We maintain road banks, ditches and orchard edges where nobody should walk behind a mower. We need a radio-controlled tracked flail mulcher, built in our own name for hire fleets and contractors.

1. Cut 800 mm wide in one pass, mow 2,500 m² an hour with turns included, and shred woody stems up to 40 mm thick.
2. Use the engine that our fleets already stock: single-cylinder petrol, 459 cm³, 13.2 kW at 3,600 rpm, electric start. Its crankshaft lies level, 25.4 mm in diameter with a 6.35 mm key. Its feet take four M10 bolts at 196 x 103 mm.
3. Climb and descend 35 degree banks, and stand still on them when stopped.
4. Set the cutting height by radio, anywhere from 25 to 180 mm. The cutter must ride over bumps without the operator's help.
5. Fit our trailers and gates: at most 2,000 mm long, 1,150 mm wide, 850 mm high and 450 kg.
6. A lost radio link or a pressed stop button must halt travel and cutting. The cutter must be at rest within 6 seconds.
7. Screen the cutter's mouth against thrown stones, yet let tall growth in.
8. Keep every circuit below 60 V DC, the engine's ignition apart, so that ordinary mechanics may work on it.
9. It works in dust, clippings and rain, and is hosed down afterwards.
10. Worn cutting tools must be changed in the field with hand tools, without taking the cutter out.
11. We expect to sell 300 a year. Factory cost should stay near 9,000 US dollars, with little spent on tooling before the first sale.

**Design reasoning**

**What a 35 degree bank asks**

My first mass estimate is 338 kg, but the pieces add up to about 383 kg, so I size the climb with the heavier figure. The slope pulls 383 x 9.81 x sin 35° = 2,155 N. Rolling drag at a tenth of the load on the ground adds 308 N. On a 191 mm pitch circle that is 2,463 / 2 x 0.0955 = 118 N m at each sprocket. At 2 km/h it takes 1.4 kW.

Mowing sets the speed. An 800 mm cut at 5 km/h covers 4,000 m² an hour, which leaves over a third for turns and overlap.

**Belts for the cutter, wires for the tracks**

The cutter needs nearly all the engine's power, so it gets the straightest path. Driven electrically at 48 V it would draw 13,200 / 48 = 275 A. Driven hydraulically it would lose about a quarter of its power in pump and motor. Ribbed belts do neither.

The tracks need little power but fine control, reverse and a holding brake. Two brushless motors give all three from the radio's signals. Four 12 V batteries in series hold the rail at a nominal 48 V, and a 56 V, 60 A alternator feeds it with 3.4 kW. At full output, that is power the cutter doesn't get.

Lithium cells would be lighter, but the cost aim favours lead-acid, and its weight at the rear balances the head.

**A head that hinges on its own belt shaft**

The head must rise about 30 degrees while its belt runs. If it hinged only 50 mm below the countershaft, the distance to the rotor would change by about 27 mm and the belt's path by about 54 mm. The tensioner takes up 21 mm. So the arms swing in bronze bushes on the cast tube that carries the countershaft, and on a matching trunnion at the left. Belt length then never changes. A circlip and shims hold the head sideways, so that the pulleys stay in line.

The shaft is 30 mm C45. The outer belt pulls 1,300 N at 44 mm from the bearing's middle: 57 N m, or 22 N/mm².

**Raised sprockets**

With the sprocket at the rear idler's height of 91 mm, the gearmotor, which reaches 115 mm below its output shaft, would strike the ground. At 242 mm it clears the chassis floor, which lies 80 mm up.

Each motor gives 2,200 W at 4,200 rpm, or 5 N m. A 30:1 worm gearbox at 80% makes 120 N m at 140 rpm, which is 5 km/h. At the 175 N m peak, the 25 mm shaft sees 96 N/mm² in torsion even on the 21 mm left under its keyseat. Bending by the track's pull and the keyseat's notch have yet to be added. The spring brake holds 4 x 30 = 120 N m against the 103 that the slope asks.

The tracks are 150 mm wide with 701 mm between idlers, so ground pressure is 3,757 / (2 x 150 x 701) = 0.018 N/mm². Four rollers hang in pairs on rockers that swing 10 degrees each way. The front idler slides 26 mm for tension.

**Forty-eight swinging knives**

Pulleys of 120 to 150 and 132 to 140 mm turn the rotor at 2,715 rpm. At a tip radius of 170 mm that is 48 m/s. Fixed blades would pass every stone's blow into the rotor; hinged ones fold back. Each knife pulls about 1,400 N. I allow 1,900, so a pair loads its M12 bolt in double shear with 3,800 / (2 x 76) = 25 N/mm². Bolt heads face inboard, so each pair comes out in place.

Ten belt ribs carry 23 kW on the smallest cutter pulley, against 13.2 x 1.4 = 18.5 kW.

The electromagnetic clutch brakes the rotor when it loses current. With 0.1 kg m² at the crank and 8 N m, it stops in 0.1 x 377 / 8 = 4.7 s.

A plate closes the top of the mouth and its lip pushes stems over. Below it hangs a slit rubber curtain, whose hem stays 10 mm from the knives however far it is pushed in.

**Lifting and floating**

A spindle actuator would spare the hoses, but its threads would take the blow each time the head drops back. I use one 40 mm cylinder with 110 mm of stroke. The head weighs about 80 kg. Taken at the rotor, with 100 N m for snagged growth, it asks (275 + 100) / 0.171 = 2.2 kN at the top of the lift, where the lever is shortest. The cylinder is rated 5 kN.

Its upper pin runs in 50 mm slots, so the head rides up over bumps. A 76 mm roller carries it at the lowest cut.

**Making 300 a year with few press tools**

- Chassis, hood, guards and housings are laser-cut and bent sheet, mostly welded. New shapes need no dies, which serves the cost aim. Bearing and pivot seats are bored in line after welding, since welding pulls them out of true.
- Track wheels, pulleys and bearing housings are sand-cast iron. A front idler turned from solid would start as 12.6 kg of bar; a pattern is cheap by comparison. The pulleys' bores are cored so that no heavy hub is left behind a thin web.
- Axles, pins and shafts are turned C45. Sprockets are laser-cut from 450 HB wear plate. Knives and the lugs that carry them are blanked from strip, since 14,400 of each a year repay a die; the knives are then hardened.
- Engine, clutch, gearmotors, alternator, power pack, cylinder, tracks, belts and batteries are bought.

**Wires out of the clippings**

Drivers, contactors and control board sit in a closed rear box with a foam lid gasket and membrane grommets. Cables run inside the walls and cross to the head beside the lift axis, where they flex least. The stop button cuts every coil's feed: track brakes close, the ignition is earthed and the cutter brakes. A lost link does the same.

**Building and servicing**

Weldments are coated first. Track units and drives go onto the chassis, then batteries, rear housing and tracks. The head is hung and shimmed before the engine drops in. Cage, outer belt, guards and lid close the machine. A hatch reaches the rear batteries, and the track's tension nut is reached with one side plate off.

**Check against the brief**

1. Cut: met, 801 mm over the outer knife tips. Area: 4,000 m² an hour flat out; the rate in dense growth and 40 mm stems are to be tested.
2. Engine: fit met, with a 25.4 mm shaft, 6.35 mm key and four M10 bolts at 196 x 103 mm. Its lubrication at 35 degrees isn't shown; the maker's tilt limit must be had before release.
3. Slope: not yet met downhill; the climb is to be tested. Standing still, the brakes suffice, but the tracks need a grip of tan 35° = 0.70, also to be tested. Rated drive torque has only 2 N m in hand, which 8 kg more would use up, so the torque must be worked out again with the changes below, and stronger motors or a slower gear fitted if it passes 120 N m, before the climb is tested. Facing downhill, I estimate tipping at 38 degrees with the head low but 35.1 with it fully raised, so on the steepest banks it must be carried low. Even then, slowing at 1 m/s² tips like a 39.5 degree slope, so the front idlers must move forward on longer tracks. How far has to be worked out with the head raised and the brakes closing; past about 60 mm they'd strike the lowered head's end plates, so the head and its lift axis must then move forward too. Turning gets harder.
4. Height: met, 20 mm on the roller to 203 mm, by radio. The 50 mm of float at the pin is to be tested over bumps.
5. Size: met as drawn, to be checked again with the changes. Length is 1,686 mm at a 44 mm cut and 1,733 at its longest during the lift; width is 1,026 and height 754. Mass is about 383 kg, to be weighed.
6. Stop: 4.7 s by calculation, which leaves 1.3 s for noticing a lost link; to be tested, as is the tracks' stopping distance downhill.
7. Screen: only partly met. At a 44 mm cut nothing leaves under the hanging curtain more steeply than 10 degrees, but stems lift its flaps, and the mouth tilts with the head, to about 36 degrees at the top. High cuts need a wider safety distance. A second, longer curtain must hang further ahead, to hold those 10 degrees right up to the 203 mm cut; its reach has to be worked out against length and tipping.
8. Voltage: not yet met downhill. The alternator gives 56 V, but the track motors feed current back when they brake. At 5 km/h down 35 degrees the slope drives the tracks with (2,155 - 308) x 1.39 = 2.6 kW, less what gears and motors lose, so the peak is to be tested. A brake resistor on the drivers' side of the main contactor, switched in by rising voltage and sized for the steepest descent at full speed, must keep it below 60 V. It runs hot, so it must sit outside the closed box, shielded from clippings. Its resistance, place and cable route have to be worked out.
9. Dust and hosing: to be tested.
10. Knives: met for tools, one M12 bolt a pair and two 18 mm spanners. But only oil holds the raised head, so it needs a mechanical prop before anyone reaches under it.
11. Cost: not costed; parts and tooling must be priced before release. Sheet work mostly without dies, sand castings, lead-acid batteries and trade units serve it.

The belt guard's face lies only 4 mm from the pulleys, where 11 mm air slots or 44 mm holes over the shaft ends would let fingers in. So the slots are 4 mm wide and the face is closed over the shaft ends. Belt cooling has to be tested.

The model that follows doesn't have the longer tracks, the second curtain, the brake resistor or the head's prop yet, and I won't release it without them.

design.py (build123d, millimetres) builds the pieces and their assembly, and ends with product, the parts list, where each made piece names the folder of its shop programs. Its other words: bodies: what moves as one, the first standing still; joins: how the copies of a body hold; joints: a tree, each at 0 in the pose drawn; stops: copies that meet at the end of a range; loops: pins that close a linkage; couples: gears, screws, belts and cables; rolls: how it runs on the floor; cables: drawn only; order: each copy with the way it comes from, and how far; show: about six seconds of the product at work; along: threaded on before the wire is fixed; yearly: how many are made in a year; spec: the ratings, loads, sizes and flows of such a product; drives: what moves each axis; tools: tool points with their payload. Part 1 of 5:

FILE: design.py
"""Radio-controlled tracked flail mulcher: 800 mm cut, 459 cm3 petrol engine, two electric track drives, hydraulic head lift.
x is forward, y to the left, z up; the origin lies on the ground at mid-track. Side views are (x, z); a third number rounds that corner."""
import math

from build123d import *


RIGHT, LEFT = -1, 1
SIDES = (RIGHT, LEFT)
CLEAR = {5: 5.5, 6: 6.6, 8: 9, 10: 11, 12: 13.5}  # clearance holes, ISO 273
PITCH = {3: 0.5, 5: 0.8, 6: 1, 8: 1.25, 10: 1.5, 12: 1.75, 16: 2}
CLINCH_HOLE, WELD_NUT_HOLE = {5: 6.4, 6: 8.7}, {8: 10.5, 10: 12.5}  # the collar of a DIN 929 nut centres it in its hole
PRESS, SLIP = 0.012, 0.02  # on the diameter; bearing seats are k5 and N7
LEAD_IN, EDGE_BREAK = 0.6, 0.3
KEY_W, KEY_H, KEY_SEAT, KEY_WAY = 8, 7, 4, 3.3  # DIN 6885, shafts of 22 to 30
HUB_KEY, SPROCKET_KEY, GEAR_KEY, KEY_END = 25, 32, 50, 3.5

# Axes
SPROCKET = (-135, 242)
FRONT_IDLER = (349, 106)
REAR_IDLER = (-352, 91)
BOGIE = (40, 84)
PIVOT = (531, 340)  # head lift and countershaft
ROTOR = (857, 214)
CRANK = (190, 335)
ALTERNATOR = (-185, 510)
RAM_FOOT, RAM_EYE, RAM_STROKE = (250, 112), (574, 150), 110
RAM_DIP, FLOAT = 10, 50  # the stroke that lets the head into a hollow, and the slot that lets it ride over a rise
CUT_LOW, TIP_R = 20, 170  # the ram's stroke lifts the cut to just over 200

# Chassis
WALL_Y, WALL_T = 300, 6
INSIDE = WALL_Y - WALL_T
REAR_X, FLOOR_Z, BELLY_T = -445, 80, 4
BELLY_TOP = FLOOR_Z + BELLY_T
WALL_CHIN = [(280, FLOOR_Z, 20), (322, 152, 30), (490, 152, 40)]  # clears a socket on the front idler's inner nut
WALL = [(REAR_X, FLOOR_Z, 8), *WALL_CHIN, (596, 305, 60), (596, 410, 62), (408, 396), (-136, 460, 28), (-104, 356, 6), (-166, 368, 20), (-215, 300, 60), (REAR_X, 212, 12)]
WALL_SPARE_HOLES = [(-22, 427), (16, 423)]
BELLY_LIP, BELLY_END, TONGUE_W, DRAIN = 120, 62, 120, (24, 70)  # the bay under the deck is open below
CROSS_X, CROSS, CROSS_WALL, TUBE_VENT = 205, 40, 3, 5
BRIDGE = (-110, 355)  # upper cross tube
BRIDGE_TAB, BRIDGE_TAB_T = (-72, -41, BRIDGE[1] - CROSS / 2), 3  # its bolt holds the 12 V fuse and the starter lead's clip
DECK_Z, DECK_T, DECK_FROM, DECK_TO, DECK_LIP = 200, 5, 50, 385, 36
SPIGOT, SPIGOT_PLAY = 80, 0.1  # gearbox size 063, and the pivot journals; their holes are bored in line after welding
PIVOT_CHEEK_Y, PIVOT_CHEEK_T, PIVOT_WEB = -227, 5, [(DECK_TO - 12, DECK_Z), (478, 246)]  # they box in the wall's nose under the countershaft
GEAR_PCD, PIVOT_PCD = 95, 104
LUG_T, LUG_GAP, PIN_D = 8, 32, 16

# Track units
TRACK_Y, TRACK_W, LINKS = 405, 150, 33
CARCASS, TREAD = 12, 14
FRONT_R, REAR_R, ROLLER_R, SPROCKET_R = 80, 65, 42, 89.5
TEETH, TOOTH_H, SPROCKET_T, SPROCKET_PILOT, SPROCKET_PCD = 10, 14.5, 15, 45, 66
WHEEL_W, GROOVE_W, GROOVE_ROOT_W, GROOVE_DEPTH, WHEEL_SEAT = 80, 40, 32, 16, 20
FRONT_DISH, REAR_DISH = 28, 18
ROLLER_X, ROLLER_Z, BOGIE_SWING = 100, TREAD + CARCASS + ROLLER_R, 10
BEAM_GAP, BEAM_T, BEAM_TOP, BEAM_BOTTOM = 94, 6, 156, 58
BEAM_OUT = BEAM_GAP / 2 + BEAM_T
AXLE_D, AXLE_THREAD, AXLE_SLOT, SPACER_D, TAKE_UP = 20, 16, 16.5, 26, 26  # drawn back, the idler gives the track 51 of slack; its guide teeth ask 40
BEARING_FACE = WHEEL_W / 2 - WHEEL_SEAT + 14
WHEEL_SEAL_T, DRIVE_SEAL_T, HUB_NECK = 5, 7, 40  # lip seals DIN 3760
BOGIE_PIN_D, BUSH_D, BUSH_FLANGE = 25, 28, 1.5  # flanged plain bush 25 x 28 x 11.5
WELD_PLAY = 0.5  # at each side of what moves in a weldment
ROCKER_IN, ROCKER_T = BEAM_OUT + BUSH_FLANGE + WELD_PLAY, 8
STUB_W, STUB_H, STUB_WALL, STUB_Z = 30, 50, 4, 105
PAD_W, PAD_T, PAD_BOLTS, PAD_STUD = 100, 10, [(-36, -4), (36, -4)], (25, 67)  # the stud lies over the beams and away from the sprocket
FORK_T, FORK_H, FORK_BACK, TENSION_SCREW_L = 5, 56, 83, 75
SPANNER_NOTCH = (CROSS_X + STUB_W / 2 + 1, 252, 108)  # from, to and floor: an 18 mm spanner swings 40 degrees on the tension nut
SIDE_PLATE_T, SIDE_PLATE_FOOT, SIDE_PLATE_LIP = 2, 124, 15
SIDE_PLATE = [(-352, SIDE_PLATE_FOOT), (388, SIDE_PLATE_FOOT), (388, 150, 14), (-158, 326, 68), (-352, 146, 14)]
SIDE_PLATE_SCREWS = [(-262, 138), (28, 138), (212, 138), (46, 224)]
SIDE_PLATE_ARCH, SIDE_PLATE_HOLE = (-26, 78), (82, 138)  # the lip is cut away over the bogie
PEEP_D, PEEP_HOLES = 84, 76
LOUVRES, LOUVRE_PITCH, LOUVRE_AT = 16, 23.5, (-22, 167)
GEAR_HALF, GEAR_SPIGOT, WORM_DROP, GEAR_RATIO = 56, 3, 63, 30
GEAR_Y = INSIDE - GEAR_HALF
MOTOR_FROM, MOTOR_TO, MOTOR_BOX = -95, -255, -230
SHAFT_D, SHAFT_IN, SHAFT_BEARING = 25, 185, 356
HUB_FROM, HUB_TO = SHAFT_BEARING + 15, TRACK_Y + SPROCKET_T / 2
FLANGE_T, END_WASHER_T, HOUSING_D, HOUSING_FLANGE_D = 10, 4, 68, 118

# Belt drives
RIB_PITCH, RIB_FLANK, RIB_H, BELT_BACK = 3.56, 20, 2.4, 2.2  # ribbed belts and their grooves, ISO 9982 PK; pulleys are sized over their crests
GROOVE_CREST, GROOVE_ROOT, CUTTER_RIBS, ALTERNATOR_RIBS = 0.5, 0.6, 10, 6
PULLEY_W, PULLEY_HUB, PULLEY_BORE, PULLEY_RIM, PULLEY_WEB = 44, 32, 30, 9, 9
CLUTCH_PD, COUNTER_IN_PD, COUNTER_OUT_PD, ROTOR_PD, CRANK_PD, ALTERNATOR_PD = 120, 150, 132, 140, 125, 65
INNER_BELT_Y, OUTER_BELT_Y, ALTERNATOR_BELT_Y, CRANK_PULLEY_W = -188, -492.5, -154, 24
JOCKEY_R, JOCKEY_ARM, JOCKEY_OUT, JOCKEY_SEAT, JOCKEY_PEG = 38, 70, 66, 28, (0, 22)  # spring tensioner; a PK belt bends backward round 70 at least
INNER_JOCKEY_FOOT, INNER_JOCKEY_RISE, POST_T = (297, 282), 13, 8  # its swing takes paths of 1112 to 1160
CLUTCH_R, CLUTCH_STOP, CLUTCH_STOP_T = 65, 82, 5  # the stop stands in the fork of the clutch's field, so far under the crank
TUBE_FROM, TUBE_TO, TUBE_SEAT, END_FLOAT, PULLEY_SPACER = 222.5, 458, 17.5, 0.3, 14
PIVOT_FLANGE_D, TUBE_NOSE_D, TUBE_CORE, TRUNNION_CORE = 124, 74, 56, 64
CRANK_D, CRANK_KEY, CRANK_FACE, CRANK_END = 25.4, 6.35, -140, -232  # 1 inch shaft, 1/4 inch key
ENGINE_BOLTS, ENGINE_FOOT = [(x, y) for x in (-98, 98) for y in (-85, 18)], 22
ALTERNATOR_FOOT, ALTERNATOR_EAR, STAY_FOOT = (-185, 424), (-108, 552), (-5, 425)
CHEEK_Y, CHEEK_GAP, CHEEK_T, STAY_T = -176, 50, 6, 5  # the sliding bush in the alternator's foot takes up the gap's tolerance

# Head; its side views are measured from the rotor axis
HEAD_Y, END_T, HOOD_T, HOOD_R = 425, 4, 2.5, 5
HEAD_IN = HEAD_Y - END_T
HOOD = [(-217, -84), (-217, 86), (-168, 180), (-85, 252), (29, 258), (136, 210), (159, 177)]
END_FRONT = [(161, 171), (232, 149, 20), (272, 136, 25), (277, 88, 45), (224, -10, 30), (179, -48, 12), (43, -139, 60)]
END_TAIL = [(-150, -186, 40), (-262, -178, 6), (-306, -178, 6), (-310, -116, 12), (-262, -104, 10), (-262, -38, 15), (-217, 10, 30)]
TAIL_WINDOW, WEAR_STRIP = (-287, -148), (-37, 250)
CURTAIN_HOLES = [(231, 100), (220, 25)]
CURTAIN_X, CURTAIN_EDGE, CURTAIN_T, CURTAIN_FLAPS = 272, -58, 5, 7  # measured from the rotor axis along the hood's flap and square to it; nothing leaves the knives steeper than 10 degrees
CURTAIN_CLEAR = 10  # between the knife tips and the hem, however far it is pushed in
CURTAIN_HEM = CURTAIN_EDGE - math.floor(math.hypot(CURTAIN_X, CURTAIN_EDGE) - TIP_R - CURTAIN_CLEAR)
CURTAIN_PLATE_T, CURTAIN_BEND, CURTAIN_FLANGE, CURTAIN_SEAM, CLAMP_W, CLAMP_T = 1.5, 2.5, 65, 0.3, 20, 3
ROTOR_SLOT, ROTOR_BOLTS = 44, 92  # UCF207
WRAP_RING_BORE, WRAP_RING_D, WRAP_RING_T = 93, 110, 12
FLAP_L, FLAP_RISE = 96, 7
FLAP_EAR = [(6, 0), (FLAP_L, 0), (FLAP_L, -14, 4), (56, -42, 6), (6, -14, 4)]
ARM_Y, ARM_T, BOSS_D, BOSS_BORE, BOSS_L, THRUST = 288, 6, 102, 86, 30, 2
SHIM_PLAY = 0.3  # each side is shimmed to it, whatever width the weldments come to
SHIM_T = INSIDE - ARM_Y - THRUST - SHIM_PLAY
PIVOT_CLIP_T, PIVOT_GROOVE_D, PIVOT_GROOVE_W = 2.5, 76.5, 2.65  # circlip DIN 471, 80: it holds the head to the countershaft tube and so keeps the pulleys in line
PIVOT_CLIP_Y = ARM_Y - BOSS_L - SHIM_T - PIVOT_CLIP_T
BACKBONE = (-237, -64)
GROUND_ROLLER, GROUND_ROLLER_D, GROUND_AXLE_D = (-152, -163.5), 76, 17  # it carries the head at the lowest cut
SKID_SOLE, SKID_T, SKID_W = [(-105, -187.5), (93, -173), (180, -58)], 4, 40
SKID_BOLTS = [(176, -19), (-91, -136)]
PACK, PACK_Y, SHELF_W, SHELF_T, PACK_BOLTS = (-192, 258), 25, 60, 5, 90
PACK_FOOT, PACK_SCREWS = PACK[1] - 40, [PACK[0] + side * PACK_BOLTS / 2 for side in SIDES]
ROTOR_D, ROTOR_WALL, ROTOR_END, STUB_D, JOURNAL_D = 88.9, 3.6, HEAD_IN - 4, 40, 35
DISC_SEAT_D, DISC_SEAT, DISC_T, INNER_DISC_T, PLUG_WELD = 83, 60, 6, 8, 10  # the tube's ends are bored for the discs
DISC_D, INNER_DISC_Y = DISC_SEAT_D - 0.3, ROTOR_END - DISC_SEAT + INNER_DISC_T / 2
STUB_FROM, JOURNAL_FROM, JOURNAL_TO, IDLE_FLOAT = 352, 426.5, 470.5, 2
STATIONS, STATION_END, STATION_R = 24, 362, 68
STATION_ROWS = (0, 3, 1, 4, 2, 5, 3, 0, 4, 1, 5, 2)  # of six: neighbours stand 120 degrees apart at least, and forces and moments cancel
STATION_ANGLE = [60 * STATION_ROWS[k % len(STATION_ROWS)] + 15 for k in range(STATIONS)]
KNIFE_W, KNIFE_T, KNIFE_SHANK, KNIFE_SPREAD, KNIFE_BEND, KNIFE_BEVEL = 35, 5, 52, 35, 14, 30
KNIFE_L = math.sqrt(TIP_R**2 - (KNIFE_W / 2) ** 2) - STATION_R
KNIFE_LAND, KNIFE_BUSH_D, KNIFE_BUSH_BORE, KNIFE_BUSH_L, ROTOR_LUG_T = 0.5, 18, 12.3, 11, 5
ROTOR_LUG_GAP, LUG_TAB, LUG_TAB_HOLE = KNIFE_BUSH_L + 0.2, (3, 5), 7.2  # a tab places each lug in the tube

# Belt guard; its side views are measured from the lift axis, along the line to the rotor
SPAN = math.dist(PIVOT, ROTOR)
DROOP = math.degrees(math.atan2(PIVOT[1] - ROTOR[1], ROTOR[0] - PIVOT[0]))
GUARD_R, GUARD_T, GUARD_Y, GUARD_DEPTH = 100, 1.5, -520, 89
VENT_RINGS, VENT_W, VENT_ARC = (47, 75), 4, (50, 60)  # the slots keep fingers off the pulleys
PILLARS, PILLAR_D, PILLAR_L, PILLAR_THREAD = (175, 257), 18, -GUARD_Y - HEAD_Y - 2 * GUARD_T, 22
GUARD_TAB = 100
OUTER_JOCKEY_FOOT, OUTER_JOCKEY_RISE = (174, -52), 0  # its swing takes paths of 1144 to 1165, and 1127 with the guard off

# Rear housing
PANEL_T, SKIN_T, BOX_TOP, BOX_FRONT, SHELF_Z, BOX_FLANGE = 3, 2, 635, -288, 330, 28
BOX_IN = INSIDE - PANEL_T
PANEL_FOOT = [(REAR_X - 2, BOX_TOP), (REAR_X - 2, 185, 5), (-255, 185, 10), (-255, 322, 20), (-138, 322, 8), (-138, 392, 8), (-92, 392, 8)]
PANEL_RIGHT = [(-92, 464, 10), (-150, 464, 4), (-175, 440, 50), (-225, 440, 60), (-266, 490, 60), (BOX_FRONT, 545, 30), (BOX_FRONT, BOX_TOP)]
PANEL_LEFT = [(-75, 440, 30), (-75, 614, 60), (BOX_FRONT, BOX_TOP)]
PANEL_BOLTS = [(-110, 422), (-160, 342), (-290, 248), (-402, 206)]
BACK_SCREWS, PANEL_SPARE_HOLE = [(-431, z) for z in (280, 380, 590)], (-210, 389)
LID_SCREWS = [(x, y) for x in (-429, -306) for y in (-262, 262)]
HATCH_Z, HATCH, HATCH_WINDOW, HATCH_SCREWS = 227, (392, 206), (340, 186), (366, 150)  # for the rear batteries
RECEIVER_X, RECEIVER_SCREWS, RECEIVER_H = -367, (84, 88), 32
GASKET_T, GASKET_GAP, GASKET_W, CORNER_RELIEF = 3, 2, 14, 7  # foam, squeezed by a third
LID_Z = BOX_TOP + GASKET_GAP
COWL_AT, COWL_R, COWL_FROM, COWL_TO = (-245, 505), 132, -298, -90
COWL = [(BOX_FRONT, 594), (BOX_FRONT, 629), (-212, 632), (-168, 611), (-140, 584)]
COWL_SCREWS = [(-255, 606), (-130, 606)]

# Cage; its side views are measured from the rear top corner, along the top rail
CAGE_AT, CAGE_LEAN, CAGE_Y, CAGE_L = (-448, 744), 5.5, 328, 1032
TUBE_D, TUBE_WALL, TUBE_BEND, COPE_SHORT = 30, 2, 60, 5
REAR_LEG, FRONT_LEG, BAR_AT, RAIL_DROP, BUMPER_DROP, BOW = 275, 215, 958, 185, 208, 52
REAR_FOOT_T, REAR_FOOT_Y, REAR_FOOT_FROM, REAR_FOOT_TO, REAR_FOOT_H = 4, 354, -28, 150, 66
REAR_FOOT_BOLTS, FOOT_EAR = [(72, -250), (125, -250)], (-52, 60)  # the ear: its rear edge, and its height over the foot
FRONT_FOOT_T, FRONT_FOOT_BOLTS = 5, [(906, -282), (906, -312)]

# Electrics, with places on the bulkhead and the back panel as (y, z)
BATTERY_L, BATTERY_W, BATTERY_H, BATTERY_POST = 181, 77, 170, (-74, 22)  # 12 V 22 Ah traction block
POST_D, POST_H, BOOT_D, POST_FUSE_H = 12, 9, 22, 26
REAR_BANK, FRONT_BANK, STRAP_X, STRAP_W, STRAP_BEND, FRAME_T = -336, -115, 25, 30, 2, 8
FOAM_T, FOAM_GAP = 6, 4  # squeezed by a third under each strap
DRIVERS, DRIVER_SCREWS = [(-GEAR_Y + 20, 490), (GEAR_Y - 20, 490)], (70, 184)
CONTACTOR, FUSE, BUSBAR, REVERSER, GEAR_SCREWS = (-115, 425), (-40, 425), (35, 425), (115, 425), 84
BOARD_AT, BOARD_L, BOARD_W, BOARD_T, BOARD_HOLES, BOARD_LIFT = (0, 555), 160, 110, 1.6, (148, 98), 10
STOP_BUTTON, KEY_SWITCH, METER, SOCKET, ISOLATOR, PANEL_HOLE = (0, 585), (-110, 585), (110, 585), (110, 470), (-110, 470), 22.5
GROMMET_HOLE = 44
MM2 = {16: 8, 10: 6.5, 6: 5, 2.5: 3.5, 1: 2.5}  # a cable's outside diameter by its cross-section
# Each cable has its own hole in a grommet's membrane: two offsets and the diameter
MOTOR_PORTS = [(6, -9, MM2[10]), (6, 0, MM2[10]), (6, 9, MM2[10]), (-9, 0, 6)]
RISER_PORTS = {"plus": (8, 0, MM2[16]), "minus": (-8, 0, MM2[16]), "feed": (0, -11, MM2[2.5]), "bond": (0, 11, MM2[10]), "clutch": (-10, -10, 5)}
ENGINE_PORTS = {"plus": (-6, 8, MM2[10]), "minus": (-6, -6, MM2[10]), "loom": (8, -4, 6), "sense": (8, 9, 4)}
PUMP_PORTS = [(6, 0, MM2[6]), (-6, 0, MM2[6])]
SHELF_GROMMETS = [(SPROCKET[0] + MOTOR_BOX, -GEAR_Y), (-385, 0), (SPROCKET[0] + MOTOR_BOX, GEAR_Y)]
BULKHEAD_GROMMETS = [(-115, 530), (135, 530)]
BOARD_PLUGS = {"supply": (56, 44), "stop": (30, 44), "receiver": (-20, 44), "right driver": (64, 14), "left driver": (-64, 14), "contactor": (56, -44), "engine": (24, -44),
    "pump": (-52, -44), "clutch": (-22, -44)}
CLIP_R, CLIP_DROP, CLIP_T = 7, 22, 2


# Sketching and placing


def polar(radius, angle, centre=(0, 0)):
    return centre[0] + radius * math.cos(math.radians(angle)), centre[1] + radius * math.sin(math.radians(angle))


def less(point, origin):
    return point[0] - origin[0], point[1] - origin[1]


def turned_by(point, angle, origin=(0, 0)):
    """Where a point of a side view lies if that view is turned nose down about its origin."""
    return polar(point[1], 90 - angle, polar(point[0], -angle, origin))


def corners(width, height, centre=(0, 0)):
    return [(centre[0] + u * width / 2, centre[1] + v * height / 2) for u in (-1, 1) for v in (-1, 1)]


def closed(edges):
    face = Face(Wire(edges))
    return face if face.normal_at().Z > 0 else -face


def outline(points):
    """A face through the corners (u, v) or (u, v, radius)."""
    spots, bends = [Vector(p[0], p[1]) for p in points], []
    for k, (spot, point) in enumerate(zip(spots, points)):
        if len(point) < 3 or not point[2]:
            bends.append([spot])
            continue
        a, b = (spots[k - 1] - spot).normalized(), (spots[(k + 1) % len(spots)] - spot).normalized()
        half, r = math.acos(a.dot(b)) / 2, point[2]
        bends.append([spot + a * (r / math.tan(half)), spot + (a + b).normalized() * (r / math.sin(half) - r), spot + b * (r / math.tan(half))])
    edges = []
    for bend, after in zip(bends, bends[1:] + bends[:1]):
        edges += [Edge.make_three_point_arc(*bend)] if len(bend) == 3 else []
        edges += [Edge.make_line(bend[-1], after[0])] if (after[0] - bend[-1]).length > 1e-6 else []
    return closed(edges)


def strip(points, thickness, radius):
    """The section of a bent sheet that lies to the right of the line through the points; radius is the inside one."""
    spots = [Vector(*p) for p in points]
    ways = [(b - a).normalized() for a, b in zip(spots, spots[1:])]
    near, far = [], []
    for spot, a, b in zip(spots, ways[:1] + ways, ways + ways[-1:]):
        turn, other = a.cross(b).Z, spot + Vector(a.Y + b.Y, -a.X - b.X) * (thickness / (1 + a.dot(b)))
        bent = abs(turn) > 1e-6
        near.append((spot.X, spot.Y, bent * (radius + thickness * (turn < 0))))
        far.append((other.X, other.Y, bent * (radius + thickness * (turn > 0))))
    return outline(near + far[::-1])


def wrap(wheels):
    """Lines and arcs of a loop that runs anticlockwise round wheels (u, v, radius); it passes outside a negative radius."""
    runs = []
    for a, b in zip(wheels, wheels[1:] + wheels[:1]):
        heading = math.degrees(math.atan2(b[1] - a[1], b[0] - a[0]) - math.asin((b[2] - a[2]) / math.dist(a[:2], b[:2])))
        runs.append((heading, polar(a[2], heading - 90, a), polar(b[2], heading - 90, b)))
    edges = []
    for (heading, start, end), (onward, leave, _), wheel in zip(runs, runs[1:] + runs[:1], wheels[1:] + wheels[:1]):
        sweep_angle = (onward - heading) % 360 - 360 * (wheel[2] < 0)
        edges += [Edge.make_line(start, end), Edge.make_three_point_arc(end, polar(wheel[2], heading + sweep_angle / 2 - 90, wheel), leave)]
    return edges


def side_view(y=0):
    """The plane of a side view at y; it extrudes toward the right side."""
    return Plane.XZ.offset(-y)


def at(point=(0, 0), y=0):
    return Location((point[0], y, point[1]))


def across(point, y, way):
    """At a point of the side view, with the piece's z toward that side and its x forward."""
    return Location((point[0], y, point[1]), (-90 * way, 0, 0))


def facing(origin, way):
    return Plane(origin, z_dir=way).location


def on_bulkhead(spot, out=0):
    return Plane((BOX_FRONT - SKIN_T - out, *spot), x_dir=(0, -1, 0), z_dir=(-1, 0, 0)).location


def on_back(spot, out=0):
    return Plane((REAR_X - SKIN_T - out, *spot), x_dir=(0, -1, 0), z_dir=(-1, 0, 0)).location


def rod(start, end, diameter):
    way = Vector(end) - Vector(start)
    return Solid.make_cylinder(diameter / 2, way.length, Plane(start, z_dir=way))


def block(low, high, radius=0):
    box = Solid.make_box(*(Vector(high) - Vector(low)), Plane(low))
    return box.fillet(radius, box.edges()) if radius else box


def tapped_end(thread, depth, z, way):
    """Half section of a blind tapped hole in an end face at z that looks this way, from the axis outward."""
    core, drilled = (thread - PITCH[thread]) / 2, depth + 3 * PITCH[thread]
    return [(r, z - way * down) for r, down in ((0, drilled + core * math.tan(math.radians(31))), (core, drilled), (core, depth), (thread / 2, depth), (thread / 2, 0))]


def key_seat(diameter, middle, length):
    floor = Plane((diameter / 2 - KEY_SEAT, 0, middle), x_dir=(0, 0, 1), z_dir=(1, 0, 0))
    return extrude(floor * closed(wrap([(side * (length - KEY_W) / 2, 0, KEY_W / 2) for side in SIDES])), KEY_H, mode=Mode.PRIVATE)


def key_way(bore, low, high, width=KEY_W, depth=KEY_WAY):
    return block((0, -width / 2, low), (bore / 2 + depth, width / 2, high))


def lift_for(cut):
    return DROOP + math.degrees(math.asin((cut + TIP_R - PIVOT[1]) / SPAN))


def ram_length(lift):
    return math.dist(RAM_FOOT, turned_by(less(RAM_EYE, PIVOT), -lift, PIVOT))


def ram_angle(length):
    """The angle at the lift axis between the ram's two pins."""
    foot, eye = math.dist(PIVOT, RAM_FOOT), math.dist(PIVOT, RAM_EYE)
    return math.degrees(math.acos((foot**2 + eye**2 - length**2) / (2 * foot * eye)))


def jockey_seat(foot, rise, side):
    """The places of a tensioner's screw, peg and wheel in a side view; its wheel looks toward that side."""
    heading = 90 - side * (90 - rise)
    return foot, polar(JOCKEY_PEG[1], heading - 90 * side, foot), polar(JOCKEY_ARM, heading, foot)


RAM_L = ram_length(0)
RAM_CUT = ram_length(lift_for(CUT_LOW)) - RAM_L
RAM_IN = RAM_CUT - RAM_DIP
RAM_OUT = RAM_IN + RAM_STROKE
LIFT_LOW, LIFT_HIGH = (ram_angle(RAM_L + end) - ram_angle(RAM_L) for end in (RAM_IN, RAM_OUT))
RAM_RISE = math.degrees(math.atan2(RAM_EYE[1] - RAM_FOOT[1], RAM_EYE[0] - RAM_FOOT[0]))
ARM_PIVOT = less(PIVOT, ROTOR)
GEAR_BOLTS = [polar(GEAR_PCD / 2, 45 + 90 * k, SPROCKET) for k in range(4)]
PIVOT_BOLTS = [polar(PIVOT_PCD / 2, 45 * (k + 0.5), PIVOT) for k in range(8)]
WALL_NUTS = [turned_by(b, CAGE_LEAN, CAGE_AT) for b in FRONT_FOOT_BOLTS]
STUB_BOLTS = [(end * CROSS_X + u, STUB_Z + v) for end in (-1, 1) for u, v in PAD_BOLTS]
STUB_STUDS = [(end * (CROSS_X + PAD_STUD[0]), STUB_Z + PAD_STUD[1]) for end in (-1, 1)]
INNER_SCREW, INNER_PEG, INNER_JOCKEY = jockey_seat(INNER_JOCKEY_FOOT, INNER_JOCKEY_RISE, LEFT)
OUTER_SCREW, OUTER_PEG, OUTER_JOCKEY = jockey_seat(OUTER_JOCKEY_FOOT, OUTER_JOCKEY_RISE, RIGHT)
PEG_D, PEG_HOLE = 8, 8.3
ROTOR_BOLT_SPOTS = [turned_by(c, DROOP) for c in corners(ROTOR_BOLTS, ROTOR_BOLTS)]
INNER_GUARD_SCREWS = [(385, 372), (365, 372)]
CABLE_CLIPS = [WALL_SPARE_HOLES[1], INNER_GUARD_SCREWS[1]]


# Chassis


def make_wall():
    with BuildPart() as wall:
        with BuildSketch(side_view()):
            add(outline(WALL))
            with Locations(SPROCKET, PIVOT):
                Circle(SPIGOT / 2, mode=Mode.SUBTRACT)
            with Locations(STUB_BOLTS):
                Circle(CLEAR[10] / 2, mode=Mode.SUBTRACT)
            with Locations(GEAR_BOLTS + PANEL_BOLTS + WALL_SPARE_HOLES):
                Circle(CLEAR[8] / 2, mode=Mode.SUBTRACT)
            with Locations(WALL_NUTS):
                Circle(WELD_NUT_HOLE[8] / 2, mode=Mode.SUBTRACT)
            with Locations(PIVOT_BOLTS):  # M6
                Circle(3, mode=Mode.SUBTRACT)
            with Locations(INNER_GUARD_SCREWS):
                Circle(CLEAR[6] / 2, mode=Mode.SUBTRACT)
        extrude(amount=WALL_T / 2, both=True)
    return wall.part


def make_belly():
    """The floor of the battery bay; its tongue ties the cross tube that carries the ram."""
    tip = CROSS_X + CROSS / 2
    with BuildPart() as belly:
        with BuildSketch(side_view()):
            add(strip([(tip, FLOOR_Z), (REAR_X, FLOOR_Z), (REAR_X, BELLY_LIP)], BELLY_T, 4))
        extrude(amount=INSIDE, both=True)
        with BuildSketch(Plane.XY.offset(FLOOR_Z)):
            for side in SIDES:
                add(outline([(BELLY_END, side * INSIDE), (BELLY_END, side * TONGUE_W / 2, 30), (tip, side * TONGUE_W / 2), (tip, side * INSIDE)]))
            with Locations(corners(320, 470, (-130, 0))):  # a hose flushes the bay out through them
                SlotOverall(*DRAIN[::-1], rotation=90)
            with Locations([(CRANK[0] + x, y) for x, y in ENGINE_BOLTS if x < 0 < y]):  # for the engine bolt's socket
                Circle(15)
        extrude(amount=BELLY_T, mode=Mode.SUBTRACT)
    return belly.part


def make_partition():
    """It shuts the battery bay against what the rotor throws back."""
    with BuildPart() as partition:
        with BuildSketch(Plane.YZ.offset(DECK_FROM)):
            with Locations((0, BELLY_TOP)):
                Rectangle(2 * INSIDE, DECK_Z - DECK_LIP + 12 - BELLY_TOP, align=(Align.CENTER, Align.MIN))
        extrude(amount=-SKIN_T)
    return partition.part


def make_box_tube(width, height, wall, length):
    with BuildPart() as tube:
        with BuildSketch(side_view()):
            RectangleRounded(width, height, 2 * wall)
            RectangleRounded(width - 2 * wall, height - 2 * wall, wall, mode=Mode.SUBTRACT)
        extrude(amount=length / 2, both=True)
    return tube.part


def make_vented_tube(length):
    with BuildPart() as tube:
        add(make_box_tube(CROSS, CROSS, CROSS_WALL, length))
        add(rod((0, length / 4, 0), (-CROSS, length / 4, 0), TUBE_VENT), mode=Mode.SUBTRACT)
    return tube.part


def make_cross_tube():
    return make_vented_tube(2 * INSIDE)


def make_deck():
    with BuildPart() as deck:
        with BuildSketch(side_view()):
            add(strip([(DECK_FROM, -DECK_LIP), (DECK_FROM, 0), (DECK_TO, 0), (DECK_TO, -DECK_LIP)], DECK_T, 6))
        extrude(amount=INSIDE, both=True)
        with BuildSketch():
            with Locations([(CRANK[0] + x, y) for x, y in ENGINE_BOLTS]):
                Circle(CLEAR[10] / 2)
            for middle, length in (((CRANK[0], 180), 200), ((125, -205), 80)):  # clippings fall through to the ground
                with Locations(middle):
                    RectangleRounded(length, 110, 30)
        extrude(amount=-DECK_T, mode=Mode.SUBTRACT)
    return deck.part


def make_ram_lug(reach, low, high, slot=0):
    """A lug about its pin; its foot stands on a face that lies reach behind it, and its slot runs on away from that face."""
    with BuildPart() as lug:
        with BuildSketch(side_view()):
            add(outline([(-reach, low), (slot + 20, low, 14), (slot + 20, high, 14), (-reach, high)]))
            with Locations((slot / 2, 0)):
                SlotCenterToCenter(slot, PIN_D + 0.3, mode=Mode.SUBTRACT) if slot else Circle(PIN_D / 2 + 0.15, mode=Mode.SUBTRACT)
        extrude(amount=LUG_T / 2, both=True)
    return lug.part


def make_foot_lug():
    return make_ram_lug(RAM_FOOT[0] - CROSS_X - CROSS / 2, BELLY_TOP - RAM_FOOT[1], 20)


def make_jockey_post():
    x, z = INNER_SCREW
    with BuildPart() as post:
        with BuildSketch(side_view()):
            add(outline([(x - 55, DECK_Z), (x + 55, DECK_Z), (x + 34, z + 34, 24), (x - 34, z + 34, 24)]))
            for spot, diameter in ((INNER_SCREW, WELD_NUT_HOLE[10]), (INNER_PEG, PEG_HOLE)):
                with Locations(spot):
                    Circle(diameter / 2, mode=Mode.SUBTRACT)
        extrude(amount=POST_T / 2, both=True)
    return post.part


def make_pivot_cheek():
    """It carries the countershaft tube's inner end, so that the belts load cheek and wall in their own planes."""
    (x, z), rim = PIVOT, SPIGOT / 2 + 14
    with BuildPart() as cheek:
        with BuildSketch(side_view()):
            add(outline([(DECK_TO - 65, DECK_Z), *PIVOT_WEB, (x + rim, z - 40, 50), (x + rim, z + rim, 50), (x - 30, z + rim, 50)]))
            with Locations(PIVOT):
                Circle(SPIGOT / 2, mode=Mode.SUBTRACT)
        extrude(amount=PIVOT_CHEEK_T)
    return cheek.part


def make_pivot_web():
    with BuildPart() as web:
        with BuildSketch():
            Rectangle(math.dist(*PIVOT_WEB), INSIDE + PIVOT_CHEEK_Y - PIVOT_CHEEK_T, align=(Align.MIN, Align.MIN))
        extrude(amount=PIVOT_CHEEK_T)
    return web.part


def make_clutch_stop():
    height = CRANK[1] - CLUTCH_STOP - DECK_Z
    with BuildPart() as stop:
        with BuildSketch(Plane.YZ):
            add(outline([(-22, 0), (22, 0), (12, height, 6), (-12, height, 6)]))
        extrude(amount=CLUTCH_STOP_T / 2, both=True)
    return stop.part


def make_bridge_tab():
    with BuildPart() as tab:
        with BuildSketch():
            add(outline([(-40, -14, 4), (14, -14, 6), (14, 54, 6), (-40, 54, 4)]))
            Circle(CLEAR[6] / 2, mode=Mode.SUBTRACT)
        extrude(amount=-BRIDGE_TAB_T)
    return tab.part


def make_alternator_cheek():
    x, top = BRIDGE[0], BRIDGE[1] + CROSS / 2
    with BuildPart() as cheek:
        with BuildSketch(side_view()):
            add(outline([(x - 32, top), (x + 32, top), (STAY_FOOT[0] + 17, STAY_FOOT[1] - 14, 10), (STAY_FOOT[0] + 17, STAY_FOOT[1] + 15, 12), (x, top + 38, 60),
                         (ALTERNATOR_FOOT[0] - 17, ALTERNATOR_FOOT[1] + 19, 12), (ALTERNATOR_FOOT[0] - 17, ALTERNATOR_FOOT[1] - 16, 12)]))
            with Locations(ALTERNATOR_FOOT):
                Circle(5.25, mode=Mode.SUBTRACT)
            with Locations(STAY_FOOT):
                Circle(CLEAR[8] / 2, mode=Mode.SUBTRACT)
        extrude(amount=CHEEK_T / 2, both=True)
    return cheek.part


def strap_screws(count):
    return [(STRAP_X, side * (count * BATTERY_W / 2 + 17)) for side in SIDES]


def make_battery_frame(count):
    with BuildPart() as frame:
        with BuildSketch():
            RectangleRounded(BATTERY_L + 22, count * BATTERY_W + 22, 8)
            with Locations((STRAP_X, 0)):
                RectangleRounded(44, count * BATTERY_W + 62, 8)
            Rectangle(BATTERY_L + 1, count * BATTERY_W + 1, mode=Mode.SUBTRACT)
            with Locations(strap_screws(count)):  # M6
                Circle(3, mode=Mode.SUBTRACT)
        extrude(amount=FRAME_T)
    return frame.part


def strap_line(count):
    """The strap's upper face, as (y, z)."""
    half, foot, top = count * BATTERY_W / 2 + 4.5, FRAME_T + SKIN_T, BATTERY_H + FOAM_GAP + SKIN_T
    return [(-half - 22, foot), (-half, foot), (-half, top), (half, top), (half, foot), (half + 22, foot)]


def make_battery_strap(count):
    with BuildPart() as strap:
        with BuildSketch(Plane.YZ.offset(STRAP_X)):
            add(strip(strap_line(count), SKIN_T, STRAP_BEND))
        extrude(amount=STRAP_W / 2, both=True)
        with BuildSketch():
            with Locations(strap_screws(count)):
                Circle(CLEAR[6] / 2)
        extrude(amount=FRAME_T + SKIN_T, mode=Mode.SUBTRACT)
    return strap.part


def make_battery_foam():
    with BuildPart() as foam:
        Box(STRAP_W, BATTERY_W - 7, FOAM_T, align=(Align.CENTER, Align.CENTER, Align.MAX))
    return foam.part


# Track units

ROLLER_DROP = BOGIE[1] - ROLLER_Z
ARCH_Z = turned_by((ROLLER_X, -ROLLER_DROP), -BOGIE_SWING, BOGIE)[1] + SPACER_D / 2  # the roller spacers stop here
STUB_L = TRACK_Y + BEAM_GAP / 2 - WALL_Y - PAD_T
STUB_Y = WALL_Y + PAD_T + STUB_L / 2
STUB_HOLE, STUB_HOLE_D = (TRACK_Y - STUB_Y, FRONT_IDLER[1] - STUB_Z), 13
TRACK_WHEELS = [(*REAR_IDLER, REAR_R), (*FRONT_IDLER, FRONT_R), (*SPROCKET, SPROCKET_R)]


def beam_outline(top):
    (rx, rz), (fx, fz), edge = REAR_IDLER, FRONT_IDLER, AXLE_SLOT / 2
    arches = [c for x in (BOGIE[0] - ROLLER_X, BOGIE[0] + ROLLER_X) for c in ((x - 46, BEAM_BOTTOM, 8), (x - 24, ARCH_Z, 20), (x + 24, ARCH_Z, 20), (x + 46, BEAM_BOTTOM, 8))]
    return outline([(rx - 30, rz - edge, 2), (rx - 30, BEAM_BOTTOM, 18), *arches, (fx - 60, BEAM_BOTTOM, 40), (fx + 32, fz - 36, 20), (fx + 32, fz - edge, 2),
                    (fx - TAKE_UP - edge, fz - edge, edge), (fx - TAKE_UP - edge, fz + edge, edge), (fx + 32, fz + edge, 2), (fx + 32, fz + 34, 16), (fx - 20, BEAM_TOP, 40), *top,
                    (rx + 40, BEAM_TOP, 30), (rx - 30, rz + 28, 14), (rx - 30, rz + edge, 2), (rx + edge, rz + edge, edge), (rx + edge, rz - edge, edge)])


def make_outer_beam():
    (x, z), (rear, front, floor) = SIDE_PLATE_SCREWS[-1], SPANNER_NOTCH
    notch = [(front + 8, BEAM_TOP, 6), (front, floor, 10), (rear, floor, 4), (rear, BEAM_TOP, 4)]
    with BuildPart() as beam:
        with BuildSketch(side_view()):
            add(beam_outline([*notch, (x + 30, BEAM_TOP, 10), (x + 15, z + 15, 12), (x - 15, z + 15, 12), (x - 30, BEAM_TOP, 10)]))
            with Locations(BOGIE):
                Circle(BUSH_D / 2, mode=Mode.SUBTRACT)
            with Locations(SIDE_PLATE_SCREWS):
                Circle(WELD_NUT_HOLE[8] / 2, mode=Mode.SUBTRACT)
        extrude(amount=BEAM_T / 2, both=True)
    return beam.part


def make_inner_beam():
    with BuildPart() as beam:
        with BuildSketch(side_view()):
            add(beam_outline([]))
            with Locations(BOGIE):
                Circle(BUSH_D / 2, mode=Mode.SUBTRACT)
            with Locations((-CROSS_X, STUB_Z), (CROSS_X, STUB_Z)):
                RectangleRounded(STUB_W + 0.3, STUB_H + 0.3, 2 * STUB_WALL, mode=Mode.SUBTRACT)
        extrude(amount=BEAM_T / 2, both=True)
    return beam.part


def make_stub():
    with BuildPart() as stub:
        add(make_box_tube(STUB_W, STUB_H, STUB_WALL, STUB_L))
        add(rod((-STUB_W, *STUB_HOLE), (STUB_W, *STUB_HOLE), STUB_HOLE_D), mode=Mode.SUBTRACT)  # takes the tension screw, and vents the tube
    return stub.part


def make_pad():
    """It hangs on a stud of the wall, whose collar places it; two bolts under the motor take the pull of the track's load."""
    (x, z), half, low = PAD_STUD, PAD_W / 2, -STUB_H / 2 - 5
    with BuildPart() as pad:
        with BuildSketch(side_view()):
            add(outline([(-half, low, 18), (half, low, 8), (half, 12, 10), (x + 17, z + 17, 14), (x - 13, z + 17, 14), (-half, 12, 10)]))
            with Locations(PAD_BOLTS):  # M10
                Circle(5, mode=Mode.SUBTRACT)
            with Locations(PAD_STUD):
                Circle(6, mode=Mode.SUBTRACT)
        extrude(amount=PAD_T / 2, both=True)
    return pad.part


def wheel_dish(radius, depth):
    """Half section of the cast hollow in a wheel's face."""
    face = WHEEL_W / 2
    return [(32, face), (35, face - depth, 3), (radius - 9 - depth * 0.7, face - depth, 3), (radius - 9, face)]


def make_wheel(radius, dish=0):
    face, seat = WHEEL_W / 2, (47 - PRESS) / 2  # bearings 6204, packed with grease behind lip seals
    half = [(20, face - WHEEL_SEAT), (seat, face - WHEEL_SEAT), (seat, face - LEAD_IN), (seat + LEAD_IN, face), *(wheel_dish(radius, dish) if dish else []),
            (radius - 1.5, face), (radius, face - 1.5), (radius, GROOVE_W / 2), (radius - GROOVE_DEPTH, GROOVE_ROOT_W / 2)]
    with BuildPart() as wheel:
        with BuildSketch(Plane.XZ):
            add(outline(half + [(r, -z, *round_) for r, z, *round_ in half[::-1]]))
        revolve(axis=Axis.Z)
    return wheel.part


def make_front_idler():
    return make_wheel(FRONT_R, FRONT_DISH)


def make_rear_idler():
    return make_wheel(REAR_R, REAR_DISH)


def make_roller():
    return make_wheel(ROLLER_R)


def make_axle(shoulder, clamped, seat_d, collar=0):
    """M16 at both ends; the nuts' washers lie at clamped."""
    end, tip, seat = clamped + 26, AXLE_THREAD / 2, seat_d / 2
    half = [(0, end), (tip - 1.5, end), (tip, end - 1.5), (tip, shoulder), (seat - LEAD_IN, shoulder), (seat, shoulder - LEAD_IN),
        *([(seat, collar), (12.5, collar)] if collar else [])]
    with BuildPart() as axle:
        with BuildSketch(Plane.XZ):
            add(outline(half + [(r, -z) for r, z in half[::-1]]))
        revolve(axis=Axis.Z)
    return axle.part


def make_idler_axle():
    return make_axle(BEAM_GAP / 2 - WELD_PLAY, BEAM_OUT, AXLE_D - SLIP, WHEEL_W / 2 - WHEEL_SEAT)


def make_roller_axle():
    return make_axle(ROCKER_IN - WELD_PLAY, ROCKER_IN + ROCKER_T, AXLE_D - SLIP, WHEEL_W / 2 - WHEEL_SEAT)


def make_bogie_pin():
    return make_axle(ROCKER_IN, ROCKER_IN + ROCKER_T, BOGIE_PIN_D - 0.08)


def make_spacer(outside, bore, length):
    with BuildPart() as spacer:
        Cylinder(outside / 2, length, align=(Align.CENTER, Align.CENTER, Align.MIN))
        Cylinder(bore / 2, length, align=(Align.CENTER, Align.CENTER, Align.MIN), mode=Mode.SUBTRACT)
        chamfer(spacer.edges().filter_by(GeomType.CIRCLE).group_by(Axis.Z)[-1], EDGE_BREAK)
    return spacer.part


def make_idler_spacer():
    return make_spacer(SPACER_D, AXLE_D + 0.2, BEAM_GAP / 2 - BEARING_FACE)


def make_roller_spacer():
    return make_spacer(SPACER_D, AXLE_D + 0.2, ROCKER_IN - BEARING_FACE)


def make_rocker():
    ends = [(-ROLLER_X, -ROLLER_DROP), (ROLLER_X, -ROLLER_DROP)]
    with BuildPart() as rocker:
        with BuildSketch(side_view()):
            add(closed(wrap([(*ends[0], 22), (*ends[1], 22), (0, 0, 26)])))
            with Locations((0, 0), *ends):
                Circle(AXLE_THREAD / 2 + 0.15, mode=Mode.SUBTRACT)
        extrude(amount=ROCKER_T / 2, both=True)
    return rocker.part


def make_fork():
    """It pushes on the idler's spacers while the track is tensioned; then the axle's nuts clamp them between the beams."""
    back, half = -FORK_BACK - FORK_T, BEAM_GAP / 2 - WELD_PLAY
    with BuildPart() as fork:
        with BuildSketch():
            add(strip([(8, -half), (back, -half), (back, half), (8, half)], FORK_T, 7.5))
        extrude(amount=FORK_H / 2, both=True)
        with BuildSketch(side_view()):
            with Locations((10 + WELD_PLAY / 2, 0)):
                SlotCenterToCenter(20, SPACER_D + WELD_PLAY)
        extrude(amount=half, both=True, mode=Mode.SUBTRACT)
        add(rod((back, 0, 0), (back + FORK_T, 0, 0), 12.2), mode=Mode.SUBTRACT)  # the tension screw is welded in
    return fork.part

def make_side_plate_right():
    with BuildPart() as plate:
        with BuildSketch(side_view()):
            add(outline([(x, max(z, SIDE_PLATE_FOOT + 8), *r) for x, z, *r in SIDE_PLATE]))
            with Locations(SPROCKET):
                Circle(PEEP_D / 2, mode=Mode.SUBTRACT)
            with Locations(*corners(PEEP_HOLES, PEEP_HOLES, SPROCKET), SIDE_PLATE_HOLE):
                Circle(3.5, mode=Mode.SUBTRACT)
            with Locations(SIDE_PLATE_SCREWS):
                Circle(CLEAR[8] / 2, mode=Mode.SUBTRACT)
            with Locations(LOUVRE_AT), GridLocations(LOUVRE_PITCH, 0, LOUVRES, 1):
                SlotArc(Edge.make_three_point_arc((-2.5, -14), (2.5, 0), (-2.5, 14)), 6, mode=Mode.SUBTRACT)
        extrude(amount=SIDE_PLATE_T)
        with BuildSketch(Plane.YZ.offset(SIDE_PLATE[0][0])):
            add(strip([(0, SIDE_PLATE_FOOT + 8), (0, SIDE_PLATE_FOOT), (-SIDE_PLATE_LIP, SIDE_PLATE_FOOT)], SIDE_PLATE_T, 2))
        extrude(amount=SIDE_PLATE[1][0] - SIDE_PLATE[0][0])
        with BuildSketch(side_view()):
            (rear, front), low = SIDE_PLATE_ARCH, SIDE_PLATE_FOOT
            add(outline([(rear, low), (front, low), (front, low + 6, 2), (rear, low + 6, 2)]))
        extrude(amount=SIDE_PLATE_LIP, mode=Mode.SUBTRACT)
    return plate.part


def make_side_plate_left():
    return mirror(make_side_plate_right(), about=Plane.XZ)


SPROCKET_SCREWS = [polar(SPROCKET_PCD / 2, 36 + 72 * k) for k in range(5)]


def make_sprocket():
    root, tip = SPROCKET_R - 4, SPROCKET_R + TOOTH_H
    with BuildPart() as sprocket:
        with BuildSketch():
            Circle(SPROCKET_R)
            with PolarLocations(0, TEETH, start_angle=90):
                add(outline([(root, -16), (tip, -6, 4), (tip, 6, 4), (root, 16)]))
            Circle(SPROCKET_PILOT / 2 + 0.15, mode=Mode.SUBTRACT)
            with Locations(SPROCKET_SCREWS):
                Circle(5.5, mode=Mode.SUBTRACT)
            with PolarLocations(58, 5):
                Circle(16, mode=Mode.SUBTRACT)
        extrude(amount=SPROCKET_T)
    return sprocket.part


def make_sprocket_hub():
    length, bore, pilot = HUB_TO - HUB_FROM, SHAFT_D / 2, SPROCKET_PILOT / 2
    face = length - SPROCKET_T
    with BuildPart() as hub:
        with BuildSketch(Plane.XZ):
            add(outline([(bore + LEAD_IN, 0), (16.5, 0), (16.5, 1), (HUB_NECK / 2, 3.5), (HUB_NECK / 2, face - 14), (43, face - 14), (44, face - 13), (44, face), (pilot, face),
                         (pilot, length - LEAD_IN),
                         (pilot - LEAD_IN, length), (bore, length), (bore, LEAD_IN)]))
        revolve(axis=Axis.Z)
        add(key_way(SHAFT_D, 0, length), mode=Mode.SUBTRACT)
        with BuildSketch():
            with Locations(SPROCKET_SCREWS):  # M10
                Circle(5)
        extrude(amount=face, mode=Mode.SUBTRACT)
    return hub.part


END_THREAD = 25  # depth of the M10 holes in shaft ends
DRIVE_KEYS = [(GEAR_Y - SHAFT_IN, GEAR_KEY), (HUB_TO - 0.5 - SHAFT_IN - KEY_END - SPROCKET_KEY / 2, SPROCKET_KEY)]


def make_drive_shaft():
    end, r, seat = HUB_TO - 0.5 - SHAFT_IN, (SHAFT_D - SLIP) / 2, (SHAFT_D + PRESS) / 2
    collar, bearing = INSIDE + GEAR_SPIGOT - SHAFT_IN, SHAFT_BEARING - SHAFT_IN
    with BuildPart() as shaft:
        with BuildSketch(Plane.XZ):
            add(outline([(0, 0), (r - 1, 0), (r, 1), (r, collar), (15, collar), (15, bearing), (seat, bearing), (seat, bearing + 14), (r, bearing + 15), (r, end - 1), (r - 1, end),
                         *tapped_end(10, END_THREAD, end, 1)[::-1]]))
        revolve(axis=Axis.Z)
        for middle, length in DRIVE_KEYS:
            add(key_seat(SHAFT_D, middle, length), mode=Mode.SUBTRACT)
    return shaft.part


def make_drive_housing():
    shoulder, seat, spigot = SHAFT_BEARING - WALL_Y, (52 - PRESS) / 2, (SPIGOT - SPIGOT_PLAY) / 2  # bearing 6205
    groove, end = shoulder + 15, shoulder + 19 + DRIVE_SEAL_T  # circlip DIN 472, 52, then the seal
    rim, neck = HOUSING_FLANGE_D / 2, HOUSING_D / 2
    with BuildPart() as housing:
        with BuildSketch(Plane.XZ):
            add(outline([(22.5, -2.5), (spigot - LEAD_IN, -2.5), (spigot, LEAD_IN - 2.5), (spigot, 0), (rim, 0), (rim, FLANGE_T - 1), (rim - 1, FLANGE_T), (neck, FLANGE_T, 3),
                         (neck, end - 1), (neck - 1, end),
                         (seat + LEAD_IN, end), (seat, end - LEAD_IN), (seat, groove + 2.15), (27.5, groove + 2.15), (27.5, groove), (seat, groove), (seat, shoulder),
                         (22.5, shoulder)]))
        revolve(axis=Axis.Z)
        with BuildSketch():
            with Locations([less(b, SPROCKET) for b in GEAR_BOLTS]):
                Circle(CLEAR[8] / 2)
        extrude(amount=FLANGE_T, mode=Mode.SUBTRACT)
    return housing.part


def make_end_washer():
    with BuildPart() as washer:
        with BuildSketch():
            Circle(20)
            Circle(5.25, mode=Mode.SUBTRACT)
        extrude(amount=END_WASHER_T)
    return washer.part


def make_track():
    """Rubber track with steel cords; each link has a core with two guide teeth, a sprocket hole and staggered tread blocks."""
    def loop(out):
        return wrap([(x, z, r + out) for x, z, r in TRACK_WHEELS])

    def station(link):
        s = (apex + link * pitch) % cord.length / cord.length
        spot, way = cord.position_at(s), cord.tangent_at(s)
        return Plane((spot.X, 0, spot.Y), x_dir=(way.X, 0, way.Y), z_dir=(way.Y, 0, -way.X))

    def stud(plane, y, z0, z1, foot, crown):
        return Solid.make_loft([plane * Wire.make_polygon([(u * l / 2, y + v * w / 2, z) for u, v in ((-1, -1), (1, -1), (1, 1), (-1, 1))])
            for z, (l, w) in ((z0, foot), (z1, crown))], True)

    half, cord = CARCASS / 2, Wire(loop(CARCASS / 2))
    pitch, apex = cord.length / LINKS, cord.param_at_point((SPROCKET[0], SPROCKET[1] + SPROCKET_R + half)) * cord.length
    with BuildPart() as track:
        with BuildSketch(side_view()):
            add(closed(loop(CARCASS)))
            add(closed(loop(0)), mode=Mode.SUBTRACT)
        extrude(amount=TRACK_W / 2, both=True)
        add([stud(station(k), 0, -half - 4, half + 1, (38, 19), (36, 19)) for k in range(LINKS)], mode=Mode.SUBTRACT)
        studs = []
        for k in range(LINKS):
            hole, core = station(k), station(k + 0.5)
            crown = half + TREAD - 0.8 * (abs(core.z_dir.Z + 1) > 1e-6)
            studs += [stud(core, side * 58, half - 4, crown, (44, 33), (20, 22)) for side in SIDES]
            studs += [stud(hole, side * 27, half - 4, half + TREAD - 0.8 * (abs(hole.z_dir.Z + 1) > 1e-6), (42, 28), (20, 16)) for side in SIDES]
            studs += [stud(core, 0, half - 2, half + 9, (16, 24), (10, 18))]
            studs += [stud(core, side * 13.7, 1 - half, -half - 14, (22, 7.4), (10, 3.4)) for side in SIDES]
        add(studs)
    return track.part


def make_gear_case():
    with BuildPart() as case:
        with BuildSketch(side_view()):
            RectangleRounded(144, 144, 24)
        extrude(amount=GEAR_HALF - 8, both=True)
        add([block((-52, y - 2, 70), (52, y + 2, 76)) for y in range(-36, 37, 12)])
        add([rod((0, -half, 0), (0, half, 0), d) for half, d in ((GEAR_HALF, 116), (GEAR_HALF + GEAR_SPIGOT, SPIGOT - SLIP))])
        add([rod((MOTOR_FROM, 0, -WORM_DROP), (x, 0, -WORM_DROP), d) for x, d in ((76, 74), (MOTOR_FROM + 10, 104))])
        add([rod((0, -half, 0), (0, half, 0), d) for half, d in ((17, 112), (60, 40.1))], mode=Mode.SUBTRACT)
        add([rod((a, 0, -WORM_DROP), (b, 0, -WORM_DROP), d) for a, b, d in ((MOTOR_FROM, 66, 25.1), (-45, 45, 40))], mode=Mode.SUBTRACT)
        for side in SIDES:  # M8
            add([rod((x, side * GEAR_HALF, z), (x, side * (GEAR_HALF - 18), z), 8) for x, z in (less(b, SPROCKET) for b in GEAR_BOLTS)], mode=Mode.SUBTRACT)
    return case.part


def make_worm_wheel():
    half = GEAR_HALF + GEAR_SPIGOT
    with BuildPart() as wheel:
        Cylinder(50, 33.8)
        Cylinder(20, 2 * half)
        Cylinder(SHAFT_D / 2, 2 * half, mode=Mode.SUBTRACT)
        add(key_way(SHAFT_D, -half, half), mode=Mode.SUBTRACT)
    return wheel.part


def make_motor_stator():
    with BuildPart() as stator:
        with BuildSketch(Plane.YZ.offset(MOTOR_FROM)):
            Circle(46)
            with PolarLocations(47, 24):
                Rectangle(7, 4)
        extrude(amount=MOTOR_TO - MOTOR_FROM)
        add([rod((x, 0, 0), (x - 10, 0, 0), 104) for x in (MOTOR_FROM, MOTOR_TO + 10)])
        add(block((MOTOR_BOX - 24, -24, 40), (MOTOR_BOX + 24, 24, 74), 3))  # terminal box
        add([rod((MOTOR_FROM - end, 0, 0), (MOTOR_TO + end, 0, 0), d) for end, d in ((0, 25.1), (18, 61))], mode=Mode.SUBTRACT)
    return stator.part


def make_motor_rotor():
    with BuildPart() as rotor:
        add(rod((65, 0, 0), (MOTOR_TO - 44, 0, 0), 25))  # worm and shaft
        add(rod((MOTOR_FROM - 18.1, 0, 0), (MOTOR_TO + 18.1, 0, 0), 60))
        add(rod((MOTOR_TO - 22, 0, 0), (MOTOR_TO - 28, 0, 0), 72))  # brake disc
        with BuildSketch(Plane.YZ.offset(MOTOR_TO - 44)):  # fan
            with PolarLocations(24, 8):
                Rectangle(30, 2)
        extrude(amount=10)
    return rotor.part


def make_motor_brake():
    """The brake and the fan's cowl, which breathes through the back panel and blows along the fins."""
    with BuildPart() as brake:
        add(rod((MOTOR_TO, 0, 0), (MOTOR_TO - 49, 0, 0), 88))
        fillet(brake.edges().sort_by(Axis.X)[0], 3)
        add([rod((MOTOR_TO - a, 0, 0), (MOTOR_TO - b, 0, 0), d) for a, b, d in ((0, 32, 25.1), (21.7, 28.3, 74), (32, 46, 82))], mode=Mode.SUBTRACT)
        for x, radius, size, depth in ((MOTOR_TO - 49, 26, (22, 7), 3), (MOTOR_TO - 32, 39.5, (3, 14), 32)):
            with BuildSketch(Plane.YZ.offset(x)):
                with PolarLocations(radius, 10):
                    Rectangle(*size)
            extrude(amount=depth, mode=Mode.SUBTRACT)
    return brake.part


# Belt drives


FLANK = math.tan(math.radians(RIB_FLANK))
GROOVE_MOUTH = RIB_PITCH - GROOVE_CREST
RIB_GROOVE_DEPTH = (GROOVE_MOUTH - GROOVE_ROOT) / 2 / FLANK


def rib_places(count, middle=0):
    return [middle + (k - (count - 1) / 2) * RIB_PITCH for k in range(count)]


def grooves(diameter, middle, count):
    """Half section of a ribbed belt's grooves, going toward +z."""
    return [(diameter / 2 - down, z + way * (GROOVE_MOUTH / 2 - down * FLANK)) for z in rib_places(count, middle)
            for way, down in ((-1, 0), (-1, RIB_GROOVE_DEPTH), (1, RIB_GROOVE_DEPTH), (1, 0))]


def pulley_dish(diameter, hub):
    """Half section of the cast hollow in a pulley's inner face."""
    rim, depth = diameter / 2 - PULLEY_RIM, hub - PULLEY_WEB
    return [(23, 0), (25, depth, 3), (rim - 2, depth, 3), (rim, 0)]


def make_pulley(diameter):
    rim, bore, recess = diameter / 2, PULLEY_BORE / 2, diameter / 2 - PULLEY_RIM
    with BuildPart() as pulley:
        with BuildSketch(Plane.XZ):
            add(outline([(bore + LEAD_IN, 0), *pulley_dish(diameter, PULLEY_HUB), (rim - 0.5, 0), (rim, 0.5), *grooves(diameter, PULLEY_W / 2, CUTTER_RIBS), (rim, PULLEY_W - 0.5),
                         (rim - 0.5, PULLEY_W), (recess, PULLEY_W), (recess, PULLEY_HUB), (bore, PULLEY_HUB), (bore, LEAD_IN)]))
        revolve(axis=Axis.Z)
        add(key_way(PULLEY_BORE, 0, PULLEY_HUB), mode=Mode.SUBTRACT)
    return pulley.part


def make_crank_pulley():
    rim, bore, width = CRANK_PD / 2, CRANK_D / 2, CRANK_PULLEY_W
    with BuildPart() as pulley:
        with BuildSketch(Plane.XZ):
            add(outline([(bore + LEAD_IN, 0), *pulley_dish(CRANK_PD, width), (rim - 0.5, 0), (rim, 0.5), *grooves(CRANK_PD, width / 2, ALTERNATOR_RIBS), (rim, width - 0.5),
                         (rim - 0.5, width), (bore, width), (bore, LEAD_IN)]))
        revolve(axis=Axis.Z)
        add(key_way(CRANK_D, 0, width, CRANK_KEY, CRANK_KEY / 2), mode=Mode.SUBTRACT)
    return pulley.part


JOCKEY_DATUM = -JOCKEY_R - BELT_BACK
OUTER_JOCKEY_AT = turned_by(OUTER_JOCKEY, DROOP, PIVOT)
INNER_RUN = [(*CRANK, CLUTCH_PD / 2), (*INNER_JOCKEY, JOCKEY_DATUM), (*PIVOT, COUNTER_IN_PD / 2)]
OUTER_RUN = [(*PIVOT, COUNTER_OUT_PD / 2), (*OUTER_JOCKEY_AT, JOCKEY_DATUM), (*ROTOR, ROTOR_PD / 2)]
ALTERNATOR_RUN = [(*ALTERNATOR, ALTERNATOR_PD / 2), (*CRANK, CRANK_PD / 2)]


def make_belt(run, count):
    half, edges = count * RIB_PITCH / 2, [side_view() * edge for edge in wrap(run)]
    ribs = [(y + way * (GROOVE_MOUTH / 2 - down * FLANK), down) for y in rib_places(count) for way, down in ((-1, -0.3), (-1, RIB_H), (1, RIB_H), (1, -0.3))]
    with BuildPart() as belt:
        with BuildSketch(Plane(edges[0] @ 0, x_dir=(0, 1, 0), z_dir=edges[0] % 0)):
            add(outline([(-half, -BELT_BACK), (-half, -0.3), *ribs, (half, -0.3), (half, -BELT_BACK)]))
        sweep(path=Wire(edges))
    return belt.part


def make_pivot_body(low, high, bore_profile, groove=()):
    """A journal inside the wall and a flange outside it; z = 0 is the wall's outer face."""
    journal, rim, neck = (SPIGOT - SPIGOT_PLAY) / 2, PIVOT_FLANGE_D / 2, TUBE_NOSE_D / 2
    nose = [(neck, FLANGE_T, 3), (neck, high - 1), (neck - 1, high)] if high > FLANGE_T else []
    with BuildPart() as body:
        with BuildSketch(Plane.XZ):
            add(outline([(journal - 1, low), (journal, low + 2), *groove, (journal, 0), (rim, 0), (rim, FLANGE_T - 1), (rim - 1, FLANGE_T), *nose, *bore_profile]))
        revolve(axis=Axis.Z)
        with BuildSketch():
            with Locations([less(b, PIVOT) for b in PIVOT_BOLTS]):
                Circle(CLEAR[6] / 2)
        extrude(amount=FLANGE_T, mode=Mode.SUBTRACT)
    return body.part
